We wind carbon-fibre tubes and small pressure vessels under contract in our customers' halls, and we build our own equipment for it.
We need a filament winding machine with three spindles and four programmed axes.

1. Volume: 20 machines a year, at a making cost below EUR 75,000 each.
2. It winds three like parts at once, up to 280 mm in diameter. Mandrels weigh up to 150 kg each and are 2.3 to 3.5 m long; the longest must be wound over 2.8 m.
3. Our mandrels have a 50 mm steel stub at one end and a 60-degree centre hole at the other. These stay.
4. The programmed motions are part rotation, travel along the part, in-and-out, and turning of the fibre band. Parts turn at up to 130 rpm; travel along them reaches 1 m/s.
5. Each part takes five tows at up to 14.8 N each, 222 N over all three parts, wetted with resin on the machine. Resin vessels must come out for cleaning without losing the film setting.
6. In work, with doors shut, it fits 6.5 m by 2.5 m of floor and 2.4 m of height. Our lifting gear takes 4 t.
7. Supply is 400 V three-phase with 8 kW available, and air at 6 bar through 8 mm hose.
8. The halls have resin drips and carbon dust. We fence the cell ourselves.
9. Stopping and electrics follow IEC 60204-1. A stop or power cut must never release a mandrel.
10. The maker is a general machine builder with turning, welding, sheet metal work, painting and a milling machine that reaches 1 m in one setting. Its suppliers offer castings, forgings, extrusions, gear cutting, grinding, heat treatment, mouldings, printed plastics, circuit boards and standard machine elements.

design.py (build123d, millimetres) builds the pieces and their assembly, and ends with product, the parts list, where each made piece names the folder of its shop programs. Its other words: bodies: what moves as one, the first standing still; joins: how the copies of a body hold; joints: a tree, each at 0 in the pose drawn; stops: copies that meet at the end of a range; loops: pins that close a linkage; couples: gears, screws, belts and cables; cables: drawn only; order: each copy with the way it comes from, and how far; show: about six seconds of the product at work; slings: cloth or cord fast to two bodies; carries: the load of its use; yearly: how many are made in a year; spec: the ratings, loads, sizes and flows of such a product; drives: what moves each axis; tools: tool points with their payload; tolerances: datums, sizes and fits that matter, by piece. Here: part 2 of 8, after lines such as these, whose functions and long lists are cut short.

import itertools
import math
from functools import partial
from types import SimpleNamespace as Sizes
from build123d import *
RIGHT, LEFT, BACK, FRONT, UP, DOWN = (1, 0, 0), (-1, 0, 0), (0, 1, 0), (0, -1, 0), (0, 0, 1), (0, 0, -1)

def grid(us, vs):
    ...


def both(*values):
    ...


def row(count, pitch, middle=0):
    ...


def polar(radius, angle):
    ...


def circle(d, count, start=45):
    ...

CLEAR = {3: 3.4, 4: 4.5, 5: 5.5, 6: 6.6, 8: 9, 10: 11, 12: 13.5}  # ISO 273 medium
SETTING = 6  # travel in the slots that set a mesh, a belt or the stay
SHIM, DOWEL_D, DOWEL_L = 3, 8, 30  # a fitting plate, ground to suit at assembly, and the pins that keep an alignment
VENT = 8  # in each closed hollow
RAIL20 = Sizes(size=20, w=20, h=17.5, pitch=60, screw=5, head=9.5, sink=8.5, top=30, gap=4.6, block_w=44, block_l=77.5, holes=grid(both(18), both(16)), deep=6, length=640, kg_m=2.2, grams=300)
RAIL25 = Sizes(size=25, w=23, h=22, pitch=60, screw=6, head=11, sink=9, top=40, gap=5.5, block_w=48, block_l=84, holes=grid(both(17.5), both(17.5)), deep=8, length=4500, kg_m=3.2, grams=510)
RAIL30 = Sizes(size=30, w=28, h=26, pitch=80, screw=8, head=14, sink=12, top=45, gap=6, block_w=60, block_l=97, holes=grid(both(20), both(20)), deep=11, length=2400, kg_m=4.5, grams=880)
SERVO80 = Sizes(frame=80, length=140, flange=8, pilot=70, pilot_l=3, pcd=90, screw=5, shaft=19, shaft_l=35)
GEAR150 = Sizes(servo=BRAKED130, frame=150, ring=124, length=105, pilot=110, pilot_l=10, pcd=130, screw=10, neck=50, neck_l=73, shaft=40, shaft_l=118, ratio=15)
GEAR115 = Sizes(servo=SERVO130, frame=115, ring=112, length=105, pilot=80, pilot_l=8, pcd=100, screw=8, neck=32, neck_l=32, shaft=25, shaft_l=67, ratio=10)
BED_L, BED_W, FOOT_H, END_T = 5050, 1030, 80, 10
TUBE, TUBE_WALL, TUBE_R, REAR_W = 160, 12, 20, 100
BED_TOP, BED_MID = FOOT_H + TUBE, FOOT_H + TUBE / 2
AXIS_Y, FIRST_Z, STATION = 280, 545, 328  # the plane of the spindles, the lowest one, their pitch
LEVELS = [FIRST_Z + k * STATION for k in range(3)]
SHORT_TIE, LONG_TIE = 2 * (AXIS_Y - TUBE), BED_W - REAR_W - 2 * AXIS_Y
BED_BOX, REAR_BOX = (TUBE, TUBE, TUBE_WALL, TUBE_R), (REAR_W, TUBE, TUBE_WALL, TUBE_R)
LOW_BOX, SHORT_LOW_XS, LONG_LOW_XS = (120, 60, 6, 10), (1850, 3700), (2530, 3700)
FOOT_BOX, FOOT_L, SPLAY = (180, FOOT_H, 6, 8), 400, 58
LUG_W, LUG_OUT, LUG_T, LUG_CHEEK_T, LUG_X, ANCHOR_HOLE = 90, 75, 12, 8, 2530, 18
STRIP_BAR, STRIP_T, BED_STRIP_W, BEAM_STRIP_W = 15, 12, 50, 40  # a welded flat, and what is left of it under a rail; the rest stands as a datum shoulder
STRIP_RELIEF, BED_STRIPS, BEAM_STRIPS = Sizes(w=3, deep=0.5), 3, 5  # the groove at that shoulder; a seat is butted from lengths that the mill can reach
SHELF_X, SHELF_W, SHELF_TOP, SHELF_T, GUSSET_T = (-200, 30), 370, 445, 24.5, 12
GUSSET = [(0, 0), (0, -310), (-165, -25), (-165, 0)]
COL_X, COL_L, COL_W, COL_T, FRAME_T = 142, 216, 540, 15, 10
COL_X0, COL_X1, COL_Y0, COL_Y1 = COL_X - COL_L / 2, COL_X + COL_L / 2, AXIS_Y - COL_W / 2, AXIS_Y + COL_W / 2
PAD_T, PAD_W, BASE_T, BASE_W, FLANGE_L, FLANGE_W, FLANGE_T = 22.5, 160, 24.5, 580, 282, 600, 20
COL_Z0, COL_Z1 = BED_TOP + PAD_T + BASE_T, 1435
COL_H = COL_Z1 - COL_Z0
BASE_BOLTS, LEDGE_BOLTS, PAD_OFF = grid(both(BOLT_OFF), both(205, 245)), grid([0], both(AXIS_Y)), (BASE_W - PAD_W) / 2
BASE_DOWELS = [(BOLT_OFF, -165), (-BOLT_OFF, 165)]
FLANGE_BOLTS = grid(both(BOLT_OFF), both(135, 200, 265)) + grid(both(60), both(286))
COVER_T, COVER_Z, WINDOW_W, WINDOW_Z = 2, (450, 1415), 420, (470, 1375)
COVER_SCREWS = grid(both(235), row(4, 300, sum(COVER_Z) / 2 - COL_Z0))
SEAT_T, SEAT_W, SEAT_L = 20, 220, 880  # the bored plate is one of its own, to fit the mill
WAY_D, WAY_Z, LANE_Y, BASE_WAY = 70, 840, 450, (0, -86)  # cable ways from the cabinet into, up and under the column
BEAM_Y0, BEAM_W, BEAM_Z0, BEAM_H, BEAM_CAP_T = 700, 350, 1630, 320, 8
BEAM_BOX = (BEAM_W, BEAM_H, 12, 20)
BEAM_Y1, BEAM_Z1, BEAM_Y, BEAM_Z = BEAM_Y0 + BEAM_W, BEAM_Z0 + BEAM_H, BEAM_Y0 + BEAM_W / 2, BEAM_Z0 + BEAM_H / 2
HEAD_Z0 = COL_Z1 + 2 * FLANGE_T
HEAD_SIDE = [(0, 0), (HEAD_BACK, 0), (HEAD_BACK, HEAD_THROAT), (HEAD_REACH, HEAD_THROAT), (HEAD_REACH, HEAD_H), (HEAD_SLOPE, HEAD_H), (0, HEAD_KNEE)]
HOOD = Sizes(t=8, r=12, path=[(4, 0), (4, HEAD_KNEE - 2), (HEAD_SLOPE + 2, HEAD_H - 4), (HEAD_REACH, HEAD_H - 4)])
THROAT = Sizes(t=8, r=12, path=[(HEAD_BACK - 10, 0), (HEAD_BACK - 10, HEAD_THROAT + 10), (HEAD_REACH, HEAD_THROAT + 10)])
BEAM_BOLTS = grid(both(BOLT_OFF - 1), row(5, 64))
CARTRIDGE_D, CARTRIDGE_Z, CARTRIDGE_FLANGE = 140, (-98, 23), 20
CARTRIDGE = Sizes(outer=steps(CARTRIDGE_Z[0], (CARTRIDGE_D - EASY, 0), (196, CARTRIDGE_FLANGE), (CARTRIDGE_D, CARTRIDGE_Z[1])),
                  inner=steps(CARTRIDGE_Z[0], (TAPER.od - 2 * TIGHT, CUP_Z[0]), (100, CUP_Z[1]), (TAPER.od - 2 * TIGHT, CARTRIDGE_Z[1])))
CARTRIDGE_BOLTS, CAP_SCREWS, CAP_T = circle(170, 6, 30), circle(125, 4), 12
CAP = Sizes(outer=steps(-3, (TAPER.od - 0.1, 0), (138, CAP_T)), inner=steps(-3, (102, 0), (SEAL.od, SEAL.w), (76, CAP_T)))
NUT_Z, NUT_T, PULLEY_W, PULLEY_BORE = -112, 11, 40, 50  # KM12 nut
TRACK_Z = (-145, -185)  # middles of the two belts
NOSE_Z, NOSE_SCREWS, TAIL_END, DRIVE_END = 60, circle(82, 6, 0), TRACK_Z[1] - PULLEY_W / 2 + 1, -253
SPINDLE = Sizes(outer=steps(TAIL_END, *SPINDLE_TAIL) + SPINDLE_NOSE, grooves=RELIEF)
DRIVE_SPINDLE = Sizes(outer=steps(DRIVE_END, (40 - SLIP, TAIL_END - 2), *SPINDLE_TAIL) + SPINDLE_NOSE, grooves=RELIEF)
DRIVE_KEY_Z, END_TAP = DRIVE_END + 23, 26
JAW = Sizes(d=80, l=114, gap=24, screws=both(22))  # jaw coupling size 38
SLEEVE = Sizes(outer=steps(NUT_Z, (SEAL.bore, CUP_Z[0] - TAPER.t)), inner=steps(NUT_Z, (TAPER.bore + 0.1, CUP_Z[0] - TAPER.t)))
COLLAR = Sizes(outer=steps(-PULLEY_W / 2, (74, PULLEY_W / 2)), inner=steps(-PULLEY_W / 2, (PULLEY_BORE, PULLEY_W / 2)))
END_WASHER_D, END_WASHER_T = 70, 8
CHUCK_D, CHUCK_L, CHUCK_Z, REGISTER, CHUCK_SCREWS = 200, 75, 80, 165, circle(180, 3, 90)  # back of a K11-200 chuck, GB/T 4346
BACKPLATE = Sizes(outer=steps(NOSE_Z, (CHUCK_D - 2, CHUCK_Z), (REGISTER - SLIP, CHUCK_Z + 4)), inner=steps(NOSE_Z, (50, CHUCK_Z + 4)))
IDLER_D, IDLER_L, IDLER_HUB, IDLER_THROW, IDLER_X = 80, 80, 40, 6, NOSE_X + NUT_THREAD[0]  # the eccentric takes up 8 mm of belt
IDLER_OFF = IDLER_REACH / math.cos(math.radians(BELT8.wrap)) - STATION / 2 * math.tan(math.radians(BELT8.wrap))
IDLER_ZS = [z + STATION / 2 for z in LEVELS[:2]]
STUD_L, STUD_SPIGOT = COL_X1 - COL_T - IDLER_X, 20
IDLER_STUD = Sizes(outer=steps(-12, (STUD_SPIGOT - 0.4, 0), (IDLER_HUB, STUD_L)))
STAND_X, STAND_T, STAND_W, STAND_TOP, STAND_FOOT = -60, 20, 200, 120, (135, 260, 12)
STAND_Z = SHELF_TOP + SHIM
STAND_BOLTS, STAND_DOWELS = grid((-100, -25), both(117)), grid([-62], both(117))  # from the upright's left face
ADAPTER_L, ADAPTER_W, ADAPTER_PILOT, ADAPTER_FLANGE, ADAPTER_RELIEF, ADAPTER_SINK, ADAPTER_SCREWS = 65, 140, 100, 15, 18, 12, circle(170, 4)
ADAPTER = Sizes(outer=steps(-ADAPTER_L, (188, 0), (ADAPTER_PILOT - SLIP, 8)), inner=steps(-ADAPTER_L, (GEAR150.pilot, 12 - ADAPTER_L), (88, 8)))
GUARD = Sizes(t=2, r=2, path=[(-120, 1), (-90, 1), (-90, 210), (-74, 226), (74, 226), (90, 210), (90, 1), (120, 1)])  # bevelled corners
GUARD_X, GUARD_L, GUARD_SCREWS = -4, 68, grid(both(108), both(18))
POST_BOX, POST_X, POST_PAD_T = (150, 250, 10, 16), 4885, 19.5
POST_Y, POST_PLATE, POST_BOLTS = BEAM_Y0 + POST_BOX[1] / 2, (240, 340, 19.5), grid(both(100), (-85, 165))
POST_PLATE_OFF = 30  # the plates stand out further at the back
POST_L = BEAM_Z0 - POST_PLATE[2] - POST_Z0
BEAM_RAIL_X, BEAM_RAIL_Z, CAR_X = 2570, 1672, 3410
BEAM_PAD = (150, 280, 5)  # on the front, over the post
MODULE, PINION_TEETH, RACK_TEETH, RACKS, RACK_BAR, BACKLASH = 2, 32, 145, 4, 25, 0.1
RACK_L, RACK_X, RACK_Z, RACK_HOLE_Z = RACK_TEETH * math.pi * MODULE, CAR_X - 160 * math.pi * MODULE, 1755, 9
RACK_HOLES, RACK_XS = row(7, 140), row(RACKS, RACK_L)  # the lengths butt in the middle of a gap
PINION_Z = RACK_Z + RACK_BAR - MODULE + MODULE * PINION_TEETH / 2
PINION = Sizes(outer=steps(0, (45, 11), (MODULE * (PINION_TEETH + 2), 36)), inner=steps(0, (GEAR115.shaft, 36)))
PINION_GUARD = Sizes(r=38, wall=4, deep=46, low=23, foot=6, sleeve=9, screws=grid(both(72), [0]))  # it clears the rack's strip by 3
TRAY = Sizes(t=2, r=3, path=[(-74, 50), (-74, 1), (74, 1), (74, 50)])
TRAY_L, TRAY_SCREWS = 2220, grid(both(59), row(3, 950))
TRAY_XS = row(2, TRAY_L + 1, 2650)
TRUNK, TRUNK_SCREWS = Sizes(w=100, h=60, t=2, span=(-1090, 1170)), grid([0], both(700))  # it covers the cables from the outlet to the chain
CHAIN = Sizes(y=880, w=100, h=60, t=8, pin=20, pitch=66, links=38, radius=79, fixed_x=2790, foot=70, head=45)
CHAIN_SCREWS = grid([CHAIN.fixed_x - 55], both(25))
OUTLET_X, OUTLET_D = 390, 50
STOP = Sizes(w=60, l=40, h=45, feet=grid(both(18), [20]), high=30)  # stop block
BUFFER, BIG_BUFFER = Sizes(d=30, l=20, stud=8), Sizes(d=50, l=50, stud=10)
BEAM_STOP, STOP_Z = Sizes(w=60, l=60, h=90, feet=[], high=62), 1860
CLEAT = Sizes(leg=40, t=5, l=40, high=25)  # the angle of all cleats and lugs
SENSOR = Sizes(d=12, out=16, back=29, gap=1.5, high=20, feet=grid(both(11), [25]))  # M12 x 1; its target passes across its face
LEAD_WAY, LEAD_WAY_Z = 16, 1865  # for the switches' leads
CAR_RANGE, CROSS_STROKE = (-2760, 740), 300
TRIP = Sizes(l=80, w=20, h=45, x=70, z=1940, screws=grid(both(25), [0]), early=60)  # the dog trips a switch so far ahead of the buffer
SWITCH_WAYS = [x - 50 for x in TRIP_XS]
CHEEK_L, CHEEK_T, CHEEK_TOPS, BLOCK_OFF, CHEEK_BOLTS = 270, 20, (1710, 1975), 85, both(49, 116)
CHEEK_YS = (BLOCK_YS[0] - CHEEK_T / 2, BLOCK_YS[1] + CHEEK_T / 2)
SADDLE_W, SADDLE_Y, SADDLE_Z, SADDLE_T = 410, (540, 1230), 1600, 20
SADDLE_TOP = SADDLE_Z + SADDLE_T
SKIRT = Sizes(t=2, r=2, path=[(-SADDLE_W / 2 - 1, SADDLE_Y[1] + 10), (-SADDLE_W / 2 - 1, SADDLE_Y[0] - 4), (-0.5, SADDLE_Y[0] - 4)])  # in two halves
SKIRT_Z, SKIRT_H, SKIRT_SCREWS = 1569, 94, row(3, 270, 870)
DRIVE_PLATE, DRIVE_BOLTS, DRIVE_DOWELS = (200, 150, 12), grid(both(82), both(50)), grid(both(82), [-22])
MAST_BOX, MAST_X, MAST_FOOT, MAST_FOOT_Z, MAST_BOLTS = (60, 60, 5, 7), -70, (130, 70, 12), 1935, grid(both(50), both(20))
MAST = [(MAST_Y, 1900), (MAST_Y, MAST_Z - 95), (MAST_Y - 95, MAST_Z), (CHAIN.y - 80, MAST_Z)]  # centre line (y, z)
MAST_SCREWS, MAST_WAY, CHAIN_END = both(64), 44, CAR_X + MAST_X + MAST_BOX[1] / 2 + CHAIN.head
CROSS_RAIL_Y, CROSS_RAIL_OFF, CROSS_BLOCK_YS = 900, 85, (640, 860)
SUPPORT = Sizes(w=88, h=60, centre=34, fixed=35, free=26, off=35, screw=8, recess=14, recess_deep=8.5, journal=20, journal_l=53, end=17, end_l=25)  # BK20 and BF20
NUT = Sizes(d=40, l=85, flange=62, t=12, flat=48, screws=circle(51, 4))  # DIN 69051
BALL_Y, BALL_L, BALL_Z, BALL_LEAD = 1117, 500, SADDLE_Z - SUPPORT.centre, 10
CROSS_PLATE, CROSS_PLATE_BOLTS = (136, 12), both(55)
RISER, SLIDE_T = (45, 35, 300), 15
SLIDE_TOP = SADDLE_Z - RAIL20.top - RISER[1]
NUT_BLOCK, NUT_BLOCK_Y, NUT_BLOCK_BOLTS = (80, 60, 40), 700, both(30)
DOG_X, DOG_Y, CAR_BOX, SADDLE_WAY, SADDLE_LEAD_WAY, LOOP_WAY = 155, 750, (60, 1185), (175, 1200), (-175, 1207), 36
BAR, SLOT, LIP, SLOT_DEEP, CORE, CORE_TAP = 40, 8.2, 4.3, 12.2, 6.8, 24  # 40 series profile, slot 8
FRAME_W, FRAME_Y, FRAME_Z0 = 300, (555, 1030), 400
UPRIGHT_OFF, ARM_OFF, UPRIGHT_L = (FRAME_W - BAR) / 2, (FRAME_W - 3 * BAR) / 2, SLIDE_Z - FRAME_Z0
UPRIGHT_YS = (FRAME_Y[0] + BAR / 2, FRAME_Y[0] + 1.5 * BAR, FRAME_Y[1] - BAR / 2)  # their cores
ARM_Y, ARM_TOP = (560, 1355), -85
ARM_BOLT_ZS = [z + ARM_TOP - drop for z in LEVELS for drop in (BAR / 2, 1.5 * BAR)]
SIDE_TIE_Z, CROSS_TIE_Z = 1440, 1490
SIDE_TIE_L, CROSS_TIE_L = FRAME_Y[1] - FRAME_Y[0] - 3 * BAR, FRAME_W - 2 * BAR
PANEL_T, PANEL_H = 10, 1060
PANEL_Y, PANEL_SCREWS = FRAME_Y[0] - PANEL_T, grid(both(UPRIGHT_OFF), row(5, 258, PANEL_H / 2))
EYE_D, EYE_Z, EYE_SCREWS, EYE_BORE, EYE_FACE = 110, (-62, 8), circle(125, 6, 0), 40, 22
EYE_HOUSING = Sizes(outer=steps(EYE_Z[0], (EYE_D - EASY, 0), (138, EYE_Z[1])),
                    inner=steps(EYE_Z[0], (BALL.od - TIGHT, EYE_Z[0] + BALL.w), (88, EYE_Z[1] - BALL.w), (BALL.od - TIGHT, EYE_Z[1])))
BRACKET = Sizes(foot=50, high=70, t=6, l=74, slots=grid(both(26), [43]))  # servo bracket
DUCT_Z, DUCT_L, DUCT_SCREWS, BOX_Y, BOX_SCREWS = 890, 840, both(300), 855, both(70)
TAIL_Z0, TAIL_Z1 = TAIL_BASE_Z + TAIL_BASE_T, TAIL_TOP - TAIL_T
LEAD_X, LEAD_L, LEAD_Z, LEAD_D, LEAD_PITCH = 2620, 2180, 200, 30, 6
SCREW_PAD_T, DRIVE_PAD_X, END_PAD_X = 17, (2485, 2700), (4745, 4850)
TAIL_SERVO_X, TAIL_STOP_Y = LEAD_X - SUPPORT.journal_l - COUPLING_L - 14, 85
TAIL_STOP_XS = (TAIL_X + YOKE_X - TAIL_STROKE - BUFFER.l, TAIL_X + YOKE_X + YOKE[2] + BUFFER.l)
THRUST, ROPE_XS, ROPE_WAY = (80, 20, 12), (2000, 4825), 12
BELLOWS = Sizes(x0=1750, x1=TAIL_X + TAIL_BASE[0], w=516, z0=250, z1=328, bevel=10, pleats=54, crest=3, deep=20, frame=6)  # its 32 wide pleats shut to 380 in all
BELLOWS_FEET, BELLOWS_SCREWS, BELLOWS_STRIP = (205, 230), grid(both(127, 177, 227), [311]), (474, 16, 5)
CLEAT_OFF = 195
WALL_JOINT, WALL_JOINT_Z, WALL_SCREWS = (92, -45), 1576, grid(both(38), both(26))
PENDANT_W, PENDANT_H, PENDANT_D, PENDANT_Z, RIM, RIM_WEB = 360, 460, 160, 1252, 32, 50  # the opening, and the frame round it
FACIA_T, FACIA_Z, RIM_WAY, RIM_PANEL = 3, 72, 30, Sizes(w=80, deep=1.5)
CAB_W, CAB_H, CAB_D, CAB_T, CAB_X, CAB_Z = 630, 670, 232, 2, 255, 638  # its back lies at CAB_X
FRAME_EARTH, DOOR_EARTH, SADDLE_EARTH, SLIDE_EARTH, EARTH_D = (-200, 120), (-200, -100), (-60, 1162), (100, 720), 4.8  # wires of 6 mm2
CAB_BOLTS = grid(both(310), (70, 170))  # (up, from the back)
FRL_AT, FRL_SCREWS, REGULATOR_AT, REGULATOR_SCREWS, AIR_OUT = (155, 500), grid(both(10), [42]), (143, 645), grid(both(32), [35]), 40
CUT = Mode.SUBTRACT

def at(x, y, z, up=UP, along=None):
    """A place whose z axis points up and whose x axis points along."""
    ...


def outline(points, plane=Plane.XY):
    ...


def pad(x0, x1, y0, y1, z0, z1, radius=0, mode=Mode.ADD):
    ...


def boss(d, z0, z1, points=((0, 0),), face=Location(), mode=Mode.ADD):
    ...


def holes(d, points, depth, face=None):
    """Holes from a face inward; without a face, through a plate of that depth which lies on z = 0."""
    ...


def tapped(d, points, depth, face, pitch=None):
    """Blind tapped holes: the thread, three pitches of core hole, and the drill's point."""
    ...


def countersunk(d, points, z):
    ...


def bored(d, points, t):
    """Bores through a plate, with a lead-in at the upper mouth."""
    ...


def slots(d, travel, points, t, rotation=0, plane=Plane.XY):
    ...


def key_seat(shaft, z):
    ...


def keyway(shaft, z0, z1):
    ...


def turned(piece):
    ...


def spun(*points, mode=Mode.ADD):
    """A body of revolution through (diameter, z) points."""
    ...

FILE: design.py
def ring(bore, d, z0, z1, mode=Mode.ADD):
    spun((bore, z0), (d, z0), (d, z1), (bore, z1), mode=mode)


def box_tube(section, length, mitres=(0, 0)):
    """Rectangular tube along z. A mitre moves its end along z by the tangent times x."""
    w, h, wall, radius = section
    pad(*both(w / 2), *both(h / 2), -w, length + w, radius)
    pad(*both(w / 2 - wall), *both(h / 2 - wall), -w, length + w, radius - wall, CUT)
    for z, mitre, keep in zip((0, length), mitres, (Keep.TOP, Keep.BOTTOM)):
        split(bisect_by=Plane((0, 0, z), z_dir=(-math.tan(math.radians(mitre)), 0, 1)), keep=keep)


def vent(section, z):
    holes(VENT, [(0, 0)], section[2], at(0, -section[1] / 2, z, FRONT))


def crank(line, k):
    """Length and mitres of the k-th tube of a line that rises, leans 45 degrees and runs level."""
    return math.dist(line[k], line[k + 1]), (22.5 if k else 0, -22.5 if k < 2 else 0)

def angle_bar(foot, high, t, length):
    """Angle along x: the foot lies on z = 0 toward +y, the upright leg's outer face on y = 0."""
    extrude(outline([(0, 0), (foot, 0), (foot, t), (t, t), (t, high), (0, high)], Plane.YZ), amount=length / 2, both=True)


def folded(sheet, width):
    """Sheet bent along its middle line in the xz plane, and centred on y = 0."""
    with BuildSketch(Plane.XZ) as section:
        with BuildLine():
            FilletPolyline(*sheet.path, radius=sheet.r + sheet.t / 2)
        trace(line_width=sheet.t)
    extrude(section.sketch, amount=width / 2, both=True)


def rail_holes(rail):
    return row(int((rail.length - 16) // rail.pitch) + 1, rail.pitch)


def slot_section(cells):
    """Outline and hollows of a slotted profile, one cell wide and one or two deep."""
    h, s = BAR / 2, SLOT / 2
    side = [(h, -s), (h - LIP, -s), (h - LIP, -10), (h - 6.5, -10), (h - SLOT_DEEP, -4.6)]
    side += [(x, -y) for x, y in side[::-1]]
    middles, points = row(cells, BAR), []
    for (c, n), shifts in zip(((1, 0), (0, 1), (-1, 0), (0, -1)), (middles, middles[-1:], middles[::-1], middles[:1])):
        for shift in shifts:
            corner = [(h, h - 2), (h - 0.6, h - 0.6), (h - 2, h)] if shift == shifts[-1] else []
            points += [(x * c - y * n, x * n + y * c + shift) for x, y in side + corner]
    hollows = [[(u, y + v) for u, v in circle(CORE, 12, 0)] for y in middles]
    if cells == 2:
        hollows.append([(4.6, -12), (16, -3), (16, 3), (4.6, 12), (-4.6, 12), (-16, 3), (-16, -3), (-4.6, -12)])
    return points, hollows


def rim_section():
    """Outline and hollows of the pendant's frame profile: x outward from the opening, y toward the operator."""
    d, web = PENDANT_D / 2, 8
    points = [(0, -d), (RIM - 8, -d), (RIM, 8 - d), (RIM, d - 8), (RIM - 8, d), (0, d), (0, FACIA_Z + FACIA_T + 0.2), (6, FACIA_Z + FACIA_T + 0.2), (6, FACIA_Z), (0, FACIA_Z)]
    spans = [(8 - d, -RIM_WEB - web), (web - RIM_WEB, RIM_WEB - web), (RIM_WEB + web, FACIA_Z - 4)]
    return points, [[(4, a), (RIM - 4, a), (RIM - 4, b), (4, b)] for a, b in spans]


def extruded(section, length):
    points, hollows = section
    extrude(outline(points), amount=length)
    for hollow in hollows:
        extrude(outline(hollow), amount=length, mode=CUT)


def feet_of(fitting, *places):
    """Where the screws go in of a fitting that stands at some places."""
    return [tuple((place * Pos(u, v, 0)).position)[:2] for place in places for u, v in fitting.feet]


def support_feet(shoulder, fixed):
    """(along, across) of a screw support's bolts; the screw's thread lies toward + from the fixed one's shoulder."""
    return grid([shoulder - 8, shoulder - 27] if fixed else [shoulder + SUPPORT.free / 2], both(SUPPORT.off))


TAIL_STOPS = [at(TAIL_STOP_XS[0], TAIL_STOP_Y, 0, UP, BACK), at(TAIL_STOP_XS[1], TAIL_STOP_Y, 0, UP, FRONT)]
CROSS_STOPS = [at(DOG_X, DOG_Y - BUFFER.l, 0, DOWN, RIGHT), at(DOG_X, DOG_Y + STOP.l + CROSS_STROKE + BUFFER.l, 0, DOWN, LEFT)]
CROSS_SWITCHES = [at(-CROSS_RAIL_OFF - RAIL20.block_w / 2 - SENSOR.gap - SENSOR.out, y, 0, DOWN, FRONT) for y in (CROSS_BLOCK_YS[0] - 12, CROSS_BLOCK_YS[1] + CROSS_STROKE + 12)]


# ================================================================ bed
def vented_tube(section, length, vent_at):
    with BuildPart() as tube:
        box_tube(section, length)
        vent(section, vent_at)
    return tube.part


def plain_plate(x0, x1, y0, y1, t, *patterns):
    """A plate with rounded corners and (diameter, points) patterns of holes."""
    with BuildPart() as plate:
        pad(x0, x1, y0, y1, 0, t, 5)
        for d, points in patterns:
            holes(d, points, t)
    return plate.part


def make_bed_tube():
    return vented_tube(BED_BOX, BED_L - 2 * END_T, BED_L / 4)


def make_rear_tube():
    return vented_tube(REAR_BOX, BED_L - 2 * END_T, BED_L / 4)


def make_short_tie():
    return vented_tube(BED_BOX, SHORT_TIE, SHORT_TIE / 2)


def make_long_tie():
    return vented_tube(BED_BOX, LONG_TIE, LONG_TIE / 2)


def make_short_low_tie():
    return vented_tube(LOW_BOX, SHORT_TIE, SHORT_TIE / 2)


def make_long_low_tie():
    return vented_tube(LOW_BOX, LONG_TIE, LONG_TIE / 2)


def make_foot():
    with BuildPart() as foot:
        box_tube(FOOT_BOX, FOOT_L)
    return foot.part


def make_bed_end():
    with BuildPart() as plate:
        pad(0, BED_W, 0, TUBE, 0, END_T, 4)
    return plate.part


def make_lug_sole():
    with BuildPart() as sole:
        pad(0, LUG_OUT, *both(LUG_W / 2), 0, LUG_T)
        holes(ANCHOR_HOLE, [(LUG_OUT - 30, 0)], LUG_T)
    return sole.part


def make_lug_cheek():
    with BuildPart() as cheek:
        extrude(outline([(0, 0), (LUG_OUT, 0), (LUG_OUT, 5), (5, LUG_OUT), (0, LUG_OUT)]), amount=LUG_CHEEK_T)
    return cheek.part


def make_column_pad():
    patterns = [(d, [(x, y + PAD_OFF) for x, y in points if y < 0]) for d, points in ((12, BASE_BOLTS), (10, LEDGE_BOLTS), (DOWEL_D, BASE_DOWELS))]
    return plain_plate(*both(FLANGE_L / 2), *both(PAD_W / 2), PAD_T, *patterns)


def post_plate(t, hole):
    return plain_plate(*both(POST_PLATE[0] / 2), *row(2, POST_PLATE[1], POST_PLATE_OFF), t, (hole, POST_BOLTS))


def make_post_pad():
    return post_plate(POST_PAD_T, 12)


def strip(width, span, shoulder, thread, places):
    """One length of a seat, whose datum shoulder lies so far from the line of its holes."""
    ends = both((round(span) - 1) / 2)
    with BuildPart() as bar:
        pad(*ends, *both(width / 2), 0, STRIP_BAR)
        pad(*ends, -shoulder, width / 2, STRIP_T, STRIP_BAR, mode=CUT)
        pad(*ends, -shoulder, STRIP_RELIEF.w - shoulder, STRIP_T - STRIP_RELIEF.deep, STRIP_T, mode=CUT)
        holes(thread, grid(places, [0]), STRIP_T)
    return bar.part


def rail_strip(width, rail, count):
    return strip(width, rail.length / count, rail.w / 2, rail.screw, row(len(rail_holes(rail)) // count, rail.pitch))


def make_bed_strip():
    return rail_strip(BED_STRIP_W, RAIL30, BED_STRIPS)


def make_drive_pad():
    with BuildPart() as plate:
        pad(0, DRIVE_PAD_X[1] - DRIVE_PAD_X[0], *both(SHORT_TIE / 2), 0, SCREW_PAD_T)
        holes(SUPPORT.screw, [(x - DRIVE_PAD_X[0], y) for x, y in support_feet(LEAD_X, True)], SCREW_PAD_T)
        holes(6, [(TAIL_SERVO_X + v - DRIVE_PAD_X[0], u) for u, v in BRACKET.slots], SCREW_PAD_T)
        holes(8, [(x - DRIVE_PAD_X[0], y) for x, y in feet_of(STOP, TAIL_STOPS[0])], SCREW_PAD_T)
    return plate.part


def make_end_pad():
    with BuildPart() as plate:
        pad(0, END_PAD_X[1] - END_PAD_X[0], *both(SHORT_TIE / 2), 0, SCREW_PAD_T)
        holes(SUPPORT.screw, [(x - END_PAD_X[0], y) for x, y in support_feet(LEAD_X + LEAD_L, False)], SCREW_PAD_T)
        holes(8, [(x - END_PAD_X[0], y) for x, y in feet_of(STOP, TAIL_STOPS[1])], SCREW_PAD_T)
    return plate.part


def make_thrust_block():
    """It backs the lead screw's fixed bearing against the 5.6 kN of the three quills."""
    with BuildPart() as block:
        pad(*both(THRUST[0] / 2), 0, THRUST[1], 0, THRUST[2])
    return block.part


def make_motor_shelf():
    with BuildPart() as shelf:
        pad(*SHELF_X, *both(SHELF_W / 2), 0, SHELF_T, 5)
        holes(10, [(STAND_X + x, y) for x, y in STAND_BOLTS], SHELF_T)
        holes(DOWEL_D, [(STAND_X + x, y) for x, y in STAND_DOWELS], SHELF_T)
        holes(6, [(GUARD_X + v, u) for u, v in GUARD_SCREWS], SHELF_T)
    return shelf.part


def make_shelf_gusset():
    with BuildPart() as gusset:
        extrude(outline(GUSSET), amount=GUSSET_T)
    return gusset.part


def make_bellows_cleat():
    with BuildPart() as cleat:
        angle_bar(CLEAT.leg, CLEAT.leg, CLEAT.t, CLEAT.l)
        holes(CLEAR[6], [(0, CLEAT.high)], CLEAT.t, at(0, 0, 0, FRONT))
    return cleat.part


def bellows_edge(inset, top=BELLOWS.z1):
    """The line over the bellows from one hem to the other."""
    half, z = BELLOWS.w / 2 - inset, top - inset
    side = [(half, BELLOWS.z0), (half, z - BELLOWS.bevel), (half - BELLOWS.bevel, z)]
    return side + [(-y, z) for y, z in side[::-1]]


def bellows_frame(cleat_z, clamped=False):
    screw_z, top = cleat_z + CLEAT.high, max(BELLOWS.z1, cleat_z + CLEAT.leg)
    with BuildPart() as frame:
        extrude(outline(bellows_edge(0, top) + bellows_edge(28)[::-1]), amount=BELLOWS.frame)
        for side in (-1, 1):
            pad(*sorted((side * (CLEAT_OFF - 20), side * BELLOWS.w / 2)), screw_z - 15, top - BELLOWS.bevel, 0, BELLOWS.frame)
        holes(6, grid(both(CLEAT_OFF), [screw_z]), BELLOWS.frame)
        if clamped:
            holes(CLEAR[5], BELLOWS_SCREWS, BELLOWS.frame)
    return frame.part


def make_bed_bellows_frame():
    return bellows_frame(BED_TOP, True)


def make_tail_bellows_frame():
    return bellows_frame(TAIL_Z0)


def make_bellows_strip():
    length, width, t = BELLOWS_STRIP
    with BuildPart() as bar:
        pad(*both(length / 2), *row(2, width, BELLOWS_SCREWS[0][1]), 0, t)
        holes(5, BELLOWS_SCREWS, t)
    return bar.part


# ================================================================ headstock
def column_flange(hole):
    with BuildPart() as plate:
        pad(*both(FLANGE_L / 2), *both(FLANGE_W / 2), 0, FLANGE_T, 5)
        pad(*both(65), *both(200), 0, FLANGE_T, 30, CUT)  # cable way
        holes(hole, FLANGE_BOLTS, FLANGE_T)
    return plate.part


def make_column_base():
    return plain_plate(*both(FLANGE_L / 2), *both(BASE_W / 2), BASE_T, (WAY_D, [BASE_WAY]), (CLEAR[12], BASE_BOLTS), (CLEAR[10], LEDGE_BOLTS), (DOWEL_D, BASE_DOWELS))


def make_column_cap():
    return column_flange(CLEAR[10])


def make_column_front():
    with BuildPart() as plate:
        pad(COL_X0, COL_X1, 0, COL_H, 0, COL_T)
        for (x, z), screws in ((FRL_AT, FRL_SCREWS), (REGULATOR_AT, REGULATOR_SCREWS)):
            holes(5, [(x + u, z + v - COL_Z0) for u, v in screws], COL_T)
    return plate.part


def make_column_back():
    with BuildPart() as plate:
        pad(COL_X0, COL_X1, 0, COL_H, 0, COL_T)
        holes(8, [(CAB_X - d, CAB_Z + v - COL_Z0) for v, d in CAB_BOLTS], COL_T)
        holes(6, [(CAB_X - FRAME_EARTH[1], CAB_Z + FRAME_EARTH[0] - COL_Z0)], COL_T)
        holes(WAY_D, [(COL_X, WAY_Z - COL_Z0)], COL_T)
    return plate.part


def make_spindle_wall():
    with BuildPart() as wall:
        pad(*both(COL_W / 2 - COL_T), 0, COL_H, 0, COL_T)
        holes(CARTRIDGE_D + 50, [(0, z - COL_Z0) for z in LEVELS], COL_T)
        holes(STUD_SPIGOT, [(IDLER_OFF, z + IDLER_THROW - COL_Z0) for z in IDLER_ZS], COL_T)
    return wall.part


def make_spindle_seat():
    with BuildPart() as seat:
        pad(*both(SEAT_L / 2), *both(SEAT_W / 2), 0, SEAT_T, 20)
        bored(CARTRIDGE_D, grid(row(3, STATION), [0]), SEAT_T)
        holes(10, [(x + v, u) for x in row(3, STATION) for u, v in CARTRIDGE_BOLTS], SEAT_T)
    return seat.part


def make_cover_frame():
    with BuildPart() as frame:
        pad(*both(COL_W / 2 - COL_T), 0, COL_H, 0, FRAME_T)
        pad(*both(WINDOW_W / 2), WINDOW_Z[0] - COL_Z0, WINDOW_Z[1] - COL_Z0, 0, FRAME_T, 30, CUT)
        holes(5, COVER_SCREWS, FRAME_T)
    return frame.part


def make_belt_cover():
    with BuildPart() as cover:
        pad(*both(COL_W / 2 - 2), COVER_Z[0] - COL_Z0, COVER_Z[1] - COL_Z0, 0, COVER_T, 4)
        holes(CLEAR[5], COVER_SCREWS, COVER_T)
        slots(JAW.d + 10, 2 * (FIRST_Z - COVER_Z[0]), [(0, COVER_Z[0] - COL_Z0)], COVER_T, 90)  # it lifts off over the coupling
    return cover.part


def make_bracket_flange():
    return column_flange(10)


def make_bracket_side():
    with BuildPart() as side:
        extrude(outline(HEAD_SIDE), amount=FRAME_T)
    return side.part


def make_bracket_hood():
    with BuildPart() as hood:
        folded(HOOD, COL_L - 2 * FRAME_T)
        joint = at(0, COL_X - WALL_JOINT[0], WALL_JOINT_Z - HEAD_Z0, LEFT)
        holes(6, WALL_SCREWS, HOOD.t, joint)
        holes(30, [(0, 0)], HOOD.t, joint)
    return hood.part


def make_bracket_throat():
    with BuildPart() as throat:
        folded(THROAT, COL_L - 2 * FRAME_T)
    return throat.part


def make_beam_plate():
    with BuildPart() as plate:
        pad(*both(FLANGE_L / 2), *both(BEAM_H / 2), 0, FLANGE_T, 5)
        holes(CLEAR[12], BEAM_BOLTS, FLANGE_T)
        holes(WAY_D, [(0, 0)], FLANGE_T)
    return plate.part


# ================================================================ spindles and their drive
def make_cartridge():
    with BuildPart() as cartridge:
        turned(CARTRIDGE)
        holes(CLEAR[10], CARTRIDGE_BOLTS, CARTRIDGE_FLANGE)
        for z, up in zip(CARTRIDGE_Z, (DOWN, UP)):
            tapped(6, CAP_SCREWS, 10, at(0, 0, z, up))
    return cartridge.part


def make_bearing_cap():
    with BuildPart() as cap:
        turned(CAP)
        holes(CLEAR[6], CAP_SCREWS, CAP_T)
    return cap.part


def make_spindle():
    with BuildPart() as spindle:
        turned(SPINDLE)
        holes(8, NOSE_SCREWS, 18, at(0, 0, NOSE_Z))
        tapped(12, [(0, 0)], END_TAP, at(0, 0, TAIL_END, DOWN))
        for z in TRACK_Z:
            key_seat(PULLEY_BORE, z)
    return spindle.part


def make_drive_spindle():
    with BuildPart() as spindle:
        turned(DRIVE_SPINDLE)
        holes(8, NOSE_SCREWS, 18, at(0, 0, NOSE_Z))
        tapped(12, [(0, 0)], END_TAP, at(0, 0, DRIVE_END, DOWN))  # DIN 332 D centre
        key_seat(PULLEY_BORE, TRACK_Z[0])
        key_seat(GEAR150.shaft, DRIVE_KEY_Z)
    return spindle.part


def make_seal_sleeve():
    with BuildPart() as sleeve:
        turned(SLEEVE)
    return sleeve.part


def make_pulley_collar():
    with BuildPart() as collar:
        turned(COLLAR)
        holes(8, [(0, 0)], 20, at(-COLLAR.outer[0][0] / 2, 0, 0, LEFT))
    return collar.part


def make_end_washer():
    with BuildPart() as washer:
        boss(END_WASHER_D, 0, END_WASHER_T)
        holes(CLEAR[12], [(0, 0)], END_WASHER_T)
    return washer.part


def make_backplate():
    with BuildPart() as plate:
        turned(BACKPLATE)
        countersunk(8, NOSE_SCREWS, BACKPLATE.outer[-1][1])
        holes(10, CHUCK_SCREWS, CHUCK_Z - NOSE_Z, at(0, 0, CHUCK_Z))
    return plate.part


def make_idler_stud():
    with BuildPart() as stud:
        turned(IDLER_STUD)
        tapped(12, [(0, 0)], 24, at(0, 0, STUD_L))
    return stud.part


def make_reducer_adapter():
    with BuildPart() as adapter:
        turned(ADAPTER)
        pad(*both(ADAPTER_W / 2), *both(ADAPTER_W / 2), *both(ADAPTER_L), mode=Mode.INTERSECT)
        with BuildSketch(Plane.XY.offset(-ADAPTER_FLANGE)):
            with PolarLocations(math.hypot(*ADAPTER_SCREWS[0]) + ADAPTER_RELIEF / 2, 4, 45):
                SlotCenterToCenter(ADAPTER_RELIEF, ADAPTER_RELIEF)
        extrude(amount=-ADAPTER_L, mode=CUT)
        holes(CLEAR[8], ADAPTER_SCREWS, ADAPTER_FLANGE, at(0, 0, 0))
        with Locations(*circle(GEAR150.pcd, 4)):
            CounterBoreHole(CLEAR[10] / 2, ADAPTER_RELIEF / 2, ADAPTER_SINK, ADAPTER_L)
    return adapter.part


def stand_plate(t, dowel_hole):
    length, width, _ = STAND_FOOT
    return plain_plate(STAND_T - length, STAND_T, *both(width / 2), t, (CLEAR[12], STAND_BOLTS), (dowel_hole, STAND_DOWELS))  # wide holes let the drive be clocked in


def make_stand_foot():
    return stand_plate(STAND_FOOT[2], DOWEL_D)


def make_stand_shim():
    return stand_plate(SHIM, CLEAR[10])


def make_stand_upright():
    low, half = STAND_Z + STAND_FOOT[2] - FIRST_Z, STAND_W / 2
    with BuildPart() as upright:
        extrude(outline([(-half, low), (half, low), (half, STAND_TOP - 30), (half - 30, STAND_TOP), (30 - half, STAND_TOP), (-half, STAND_TOP - 30)]), amount=STAND_T)
        bored(ADAPTER_PILOT, [(0, 0)], STAND_T)
        holes(8, ADAPTER_SCREWS, STAND_T)
    return upright.part


def make_stand_rib():
    with BuildPart() as rib:
        extrude(outline([(0, 0), (0, 170), (-8, 170), (-85, 10), (-85, 0)]), amount=FRAME_T)
    return rib.part


def make_coupling_guard():
    with BuildPart() as guard:
        folded(GUARD, GUARD_L)
        holes(CLEAR[6], GUARD_SCREWS, GUARD.t)
    return guard.part


# ================================================================ post and beam
def make_post():
    with BuildPart() as post:
        box_tube(POST_BOX, POST_L)
        holes(VENT, [(0, 0)], POST_BOX[2], at(0, POST_BOX[1] / 2, 100, BACK))
    return post.part


def make_post_plate():
    return post_plate(POST_PLATE[2], CLEAR[12])


def make_post_shim():
    return post_plate(SHIM, CLEAR[12])


def make_beam():
    wall = BEAM_BOX[2]
    front = at(-BEAM_W / 2, 0, -BEAM_CAP_T, LEFT, UP)  # on these faces u runs from the machine's left end
    top, under = at(CHAIN.y - BEAM_Y, BEAM_H / 2, -BEAM_CAP_T, BACK, UP), at(POST_Y - BEAM_Y, -BEAM_H / 2, -BEAM_CAP_T, FRONT, UP)
    with BuildPart() as beam:
        box_tube(BEAM_BOX, BED_L - 2 * BEAM_CAP_T)
        holes(12, [(COL_X + x, z) for x, z in BEAM_BOLTS], wall, front)
        holes(OUTLET_D, [(COL_X, 0)], wall, front)
        holes(12, [(POST_X + x, -y) for x, y in POST_BOLTS], wall, under)
        holes(6, [(x + v, u) for x in TRAY_XS for u, v in TRAY_SCREWS] + [(TRAY_XS[0] + v, u) for u, v in TRUNK_SCREWS] + CHAIN_SCREWS, wall, top)
        holes(OUTLET_D, [(OUTLET_X, 0)], wall, top)
        holes(LEAD_WAY, grid(SWITCH_WAYS, [BEAM_Z - LEAD_WAY_Z]), wall, at(BEAM_W / 2, 0, -BEAM_CAP_T, RIGHT, UP))
    return beam.part


def make_beam_cap():
    with BuildPart() as cap:
        pad(*both(BEAM_W / 2), *both(BEAM_H / 2), 0, BEAM_CAP_T, 8)
    return cap.part


def make_beam_pad():
    return plain_plate(-BEAM_PAD[0], 0, *both(BEAM_PAD[1] / 2), BEAM_PAD[2])


def make_beam_strip():
    return rail_strip(BEAM_STRIP_W, RAIL25, BEAM_STRIPS)


def make_rack_strip():
    return strip(BEAM_STRIP_W, RACK_L, RACK_HOLE_Z, 6, RACK_HOLES)


def make_rack():
    pitch, flank, line = math.pi * MODULE, math.tan(math.radians(20)), RACK_BAR - MODULE
    root, tip = pitch / 4 - 1.25 * MODULE * flank, pitch / 4 + MODULE * flank
    end, low = RACK_L / 2 - 0.2, line - 1.25 * MODULE
    gaps = [point for x in row(RACK_TEETH + 1, pitch) for point in ((x - tip, RACK_BAR), (x - root, low), (x + root, low), (x + tip, RACK_BAR))]
    with BuildPart() as rack:
        extrude(outline([(end, low), (end, 0), (-end, 0), (-end, low), *gaps[2:-2]]), amount=RACK_BAR)
        holes(CLEAR[6], grid(RACK_HOLES, [RACK_HOLE_Z]), RACK_BAR)
    return rack.part


def make_pinion_guard():
    size = PINION_GUARD
    outer = size.r + size.wall
    with BuildPart() as guard:
        pad(*both(outer), -size.low, outer, 0, size.deep)
        fillet(guard.edges().filter_by(Axis.Z).group_by(Axis.Y)[-1], 30 + size.wall)
        pad(*both(size.screws[1][0] + 11), -size.low, 11, 0, size.foot, 4)
        pad(*both(size.r), -2 * size.r, size.r, 0, size.deep, 30, CUT)
        holes(size.sleeve + 0.4, size.screws, size.foot)
    return guard.part


def make_pinion():
    pitch_r = MODULE * PINION_TEETH / 2
    base_r, root_r = pitch_r * math.cos(math.radians(20)), pitch_r - 1.25 * MODULE

    def involute(r):
        pressure = math.acos(base_r / r)
        return math.degrees(math.tan(pressure) - pressure)

    half_gap = 90 / PINION_TEETH + math.degrees(BACKLASH / 2 / pitch_r) - involute(pitch_r)
    flank = [polar(r, half_gap + involute(r)) for r in (base_r, base_r + 0.4, pitch_r - 0.8, pitch_r + 0.6, pitch_r + MODULE + 0.2)]
    other = [(x, -y) for x, y in flank]
    with BuildPart() as pinion:
        turned(PINION)
        with BuildSketch(mode=Mode.PRIVATE) as gap:
            with BuildLine():
                Spline(*flank)
                Spline(*other)
                Polyline(flank[0], polar(root_r, half_gap), polar(root_r, -half_gap), other[0])
                Line(flank[-1], other[-1])
            make_face()
        with BuildSketch():
            with PolarLocations(0, PINION_TEETH, start_angle=180 / PINION_TEETH):
                add(gap.sketch)
        extrude(amount=PINION.outer[-1][1], dir=UP, mode=CUT)
        keyway(GEAR115.shaft, 0, PINION.outer[-1][1])
    return pinion.part


def make_pinion_washer():
    with BuildPart() as washer:
        boss(36, 0, END_WASHER_T)
        countersunk(8, [(0, 0)], END_WASHER_T)
    return washer.part


def make_chain_tray():
    with BuildPart() as tray:
        folded(TRAY, TRAY_L)
        holes(CLEAR[6], TRAY_SCREWS + TRUNK_SCREWS + [(y, x - TRAY_XS[1]) for x, y in CHAIN_SCREWS], TRAY.t)
    return tray.part


def stop_block(stop, buffer=None):
    with BuildPart() as block:
        pad(*both(stop.w / 2), 0, stop.l, 0, stop.h)
        if stop.feet:
            holes(CLEAR[8], stop.feet, stop.h)
        if buffer:
            tapped(buffer.stud, [(0, stop.high)], 1.5 * buffer.stud, at(0, 0, 0, FRONT))
    return block.part


def make_beam_stop():
    return stop_block(BEAM_STOP, BIG_BUFFER)


def make_stop_block():
    return stop_block(STOP, BUFFER)


def make_stop_dog():
    return stop_block(STOP)


def sensor_angle(bolted):
    with BuildPart() as angle:
        angle_bar(CLEAT.leg, CLEAT.leg, CLEAT.t, CLEAT.l)
        holes(SENSOR.d, [(0, SENSOR.high)], CLEAT.t, at(0, 0, 0, FRONT))  # the thread sets the gap
        if bolted:
            holes(CLEAR[6], SENSOR.feet, CLEAT.t)
    return angle.part


def make_switch_lug():
    return sensor_angle(False)


def make_switch_bracket():
    return sensor_angle(True)


def make_trip_dog():
    with BuildPart() as dog:
        pad(*both(TRIP.l / 2), *both(TRIP.w / 2), 0, TRIP.h)
        tapped(6, TRIP.screws, 12, at(0, 0, 0, DOWN))
    return dog.part


# ================================================================ carriage
def make_saddle():
    with BuildPart() as saddle:
        pad(*both(SADDLE_W / 2), *SADDLE_Y, 0, SADDLE_T, 5)
        holes(CLEAR[8], grid(CHEEK_BOLTS, CHEEK_YS), SADDLE_T)
        holes(RAIL20.screw, grid(both(CROSS_RAIL_OFF), [CROSS_RAIL_Y + y for y in rail_holes(RAIL20)]), SADDLE_T)
        holes(SUPPORT.screw, [(x, BALL_Y - s) for s, x in support_feet(0, True) + support_feet(BALL_L, False)], SADDLE_T)
        holes(8, feet_of(STOP, *CROSS_STOPS), SADDLE_T)
        holes(6, feet_of(SENSOR, *CROSS_SWITCHES), SADDLE_T)
        holes(LOOP_WAY, [SADDLE_WAY], SADDLE_T)
        holes(LEAD_WAY, [SADDLE_LEAD_WAY], SADDLE_T)
        holes(6, [(CAR_BOX[0] + u, CAR_BOX[1]) for u in BOX_SCREWS] + [SADDLE_EARTH], SADDLE_T)
        tapped(8, grid(CROSS_PLATE_BOLTS, [0]), 16, at(0, SADDLE_Y[1], SADDLE_T / 2, BACK))
        for x, up in zip(both(SADDLE_W / 2), (LEFT, RIGHT)):
            tapped(5, grid(SKIRT_SCREWS, [0]), 10, at(x, 0, SADDLE_T / 2, up))
    return saddle.part


def cheek_features(top):
    pad(*both(CHEEK_L / 2), 0, top - SADDLE_TOP, 0, CHEEK_T, 3)
    holes(CLEAR[6], [(x + u, BEAM_RAIL_Z - SADDLE_TOP + v) for x in both(BLOCK_OFF) for u, v in RAIL25.holes], CHEEK_T)
    tapped(8, grid(CHEEK_BOLTS, [0]), 17, at(0, 0, CHEEK_T / 2, FRONT))


def make_front_cheek():
    with BuildPart() as cheek:
        cheek_features(CHEEK_TOPS[0])
    return cheek.part


def make_rear_cheek():
    with BuildPart() as cheek:
        cheek_features(CHEEK_TOPS[1])
        holes(CLEAR[6], [(TRIP.x + u, TRIP.z - SADDLE_TOP) for u, _ in TRIP.screws], CHEEK_T)
        holes(124, [(0, PINION_Z - SADDLE_TOP)], CHEEK_T)
        holes(6, [(u, PINION_Z - SADDLE_TOP) for u, _ in PINION_GUARD.screws], CHEEK_T)
        holes(DOWEL_D, [(u, PINION_Z - SADDLE_TOP - v) for u, v in DRIVE_DOWELS], CHEEK_T)
        holes(8, [(u, PINION_Z - SADDLE_TOP + v) for u, v in DRIVE_BOLTS] + [(MAST_X + u, MAST_FOOT_Z - SADDLE_TOP + v) for u, v in MAST_BOLTS], CHEEK_T)
    return cheek.part


def make_drive_plate():
    width, height, t = DRIVE_PLATE
    with BuildPart() as plate:
        pad(*both(width / 2), *both(height / 2), 0, t, 8)
        bored(GEAR115.pilot, [(0, 0)], t)
        holes(CLEAR[8], circle(GEAR115.pcd, 4), t)
        slots(CLEAR[8], SETTING, DRIVE_BOLTS, t, 90)  # they set the mesh
        holes(DOWEL_D, DRIVE_DOWELS, t)  # reamed together with the cheek once it is set
    return plate.part


def make_skirt():
    rear = SKIRT.path[0][1]
    with BuildPart() as skirt:
        folded(SKIRT, SKIRT_H)
        chamfer(skirt.edges().filter_by(Axis.X).filter_by_position(Axis.Z, rear - 1, rear + 1), 20)
        holes(CLEAR[5], grid(both(SADDLE_Z + SADDLE_T / 2 - SKIRT_Z), SKIRT_SCREWS), SKIRT.t, at(-SADDLE_W / 2, 0, 0, RIGHT))
    return skirt.part


def make_mast_foot():
    with BuildPart() as foot:
        pad(*both(MAST_FOOT[0] / 2), *both(MAST_FOOT[1] / 2), 0, MAST_FOOT[2], 5)
        holes(CLEAR[8], MAST_BOLTS, MAST_FOOT[2])
    return foot.part


def cranked_tube(section, line, k):
    with BuildPart() as tube:
        box_tube(section, *crank(line, k))
    return tube.part


def make_mast_leg():
    return cranked_tube(MAST_BOX, MAST, 0)


def make_mast_knee():
    return cranked_tube(MAST_BOX, MAST, 1)


def make_mast_arm():
    side = at(0, MAST_BOX[1] / 2, MAST[2][0] - CHAIN.y, BACK, UP)
    with BuildPart() as arm:
        box_tube(MAST_BOX, *crank(MAST, 2))
        holes(MAST_WAY, [(0, 0)], MAST_BOX[2], side)
        holes(5, grid(MAST_SCREWS, [0]), MAST_BOX[2], side)
    return arm.part

def make_cross_motor_plate():
    width, t = CROSS_PLATE
    with BuildPart() as plate:
        pad(*both(width / 2), -44, SADDLE_TOP - BALL_Z + 2, 0, t, 5)
        bored(SERVO80.pilot, [(0, 0)], t)
        holes(SERVO80.screw, circle(SERVO80.pcd, 4), t)
        holes(CLEAR[8], grid(CROSS_PLATE_BOLTS, [SUPPORT.centre + SADDLE_T / 2]), t)
    return plate.part


def make_slide_plate():
    half, (front, rear) = FRAME_W / 2, FRAME_Y
    with BuildPart() as plate:
        pad(-half, half, front, rear, 0, SLIDE_T, 3)
        pad(0, DOG_X + 35, DOG_Y - 10, DOG_Y + 60, 0, SLIDE_T, 8)
        pad(*both(CROSS_PLATE[0] / 2 + 6), SADDLE_Y[1] - CROSS_STROKE - 15, rear + 20, 0, SLIDE_T, 10, CUT)  # clears the motor
        holes(CLEAR[5], [(x + v, y + u) for x, y in grid(both(CROSS_RAIL_OFF), CROSS_BLOCK_YS) for u, v in RAIL20.holes], SLIDE_T)
        holes(CLEAR[8], grid(both(UPRIGHT_OFF), UPRIGHT_YS) + grid(NUT_BLOCK_BOLTS, [NUT_BLOCK_Y - NUT_BLOCK[2] / 2]), SLIDE_T)
        holes(8, feet_of(STOP, at(DOG_X, DOG_Y, 0)), SLIDE_T)
        holes(6, [SLIDE_EARTH], SLIDE_T)
    return plate.part


def make_riser():
    width, height, length = RISER
    with BuildPart() as riser:
        pad(*both(length / 2), *both(width / 2), 0, height)
        holes(CLEAR[5], [(x + u, v) for x in both((CROSS_BLOCK_YS[1] - CROSS_BLOCK_YS[0]) / 2) for u, v in RAIL20.holes], height)
    return riser.part


def nut_holder(size, reach, thread, bolts, rope=None):
    """A block for a flanged nut, whose foot lies reach below the screw."""
    width, height, t = size
    with BuildPart() as block:
        pad(*both(width / 2), -reach, height - reach, 0, t)
        bored(NUT.d, [(0, 0)], t)
        tapped(6, NUT.screws, 16, at(0, 0, t))
        tapped(thread, grid(bolts, [0]), 2 * thread + 2, at(0, -reach, t / 2, FRONT))
        if rope:
            holes(ROPE_WAY, [(rope, 0)], t)
    return block.part


def make_nut_block():
    return nut_holder(NUT_BLOCK, BALL_Z - SLIDE_TOP, 8, NUT_BLOCK_BOLTS)


# ================================================================ head frame
def upright(cells, arm_y, tie_y):
    with BuildPart() as bar:
        extruded(slot_section(cells), UPRIGHT_L)
        holes(8, grid([0], row(cells, BAR)), CORE_TAP, at(0, 0, UPRIGHT_L))
        holes(CLEAR[8], upright_holes(arm_y, tie_y), BAR, at(BAR / 2, 0, 0, RIGHT))
    return bar.part


def upright_holes(arm_y, tie_y):
    return [(arm_y, z - FRAME_Z0) for z in ARM_BOLT_ZS] + [(tie_y, CROSS_TIE_Z - FRAME_Z0)]


def make_front_upright():
    return upright(2, BAR / 2, -BAR / 2)


def make_rear_upright():
    return upright(1, 0, 0)


def make_head_arm():
    with BuildPart() as arm:
        extruded(slot_section(2), ARM_Y[1] - ARM_Y[0])
    return arm.part


def make_side_tie():
    with BuildPart() as tie:
        extruded(slot_section(1), SIDE_TIE_L)
    return tie.part


def make_cross_tie():
    with BuildPart() as tie:
        extruded(slot_section(1), CROSS_TIE_L)
        for z, up in ((0, DOWN), (CROSS_TIE_L, UP)):
            holes(8, [(0, 0)], CORE_TAP, at(0, 0, z, up))
    return tie.part


def make_eye_panel():
    eyes = [(0, z - FRAME_Z0) for z in LEVELS]
    with BuildPart() as panel:
        pad(*both(FRAME_W / 2), 0, PANEL_H, 0, PANEL_T, 3)
        bored(EYE_D, eyes, PANEL_T)
        holes(6, [(u, z + v) for _, z in eyes for u, v in EYE_SCREWS], PANEL_T)
        holes(CLEAR[6], PANEL_SCREWS, PANEL_T)
    return panel.part


def make_eye_housing():
    with BuildPart() as housing:
        turned(EYE_HOUSING)
        holes(CLEAR[6], EYE_SCREWS, EYE_Z[1])
    return housing.part
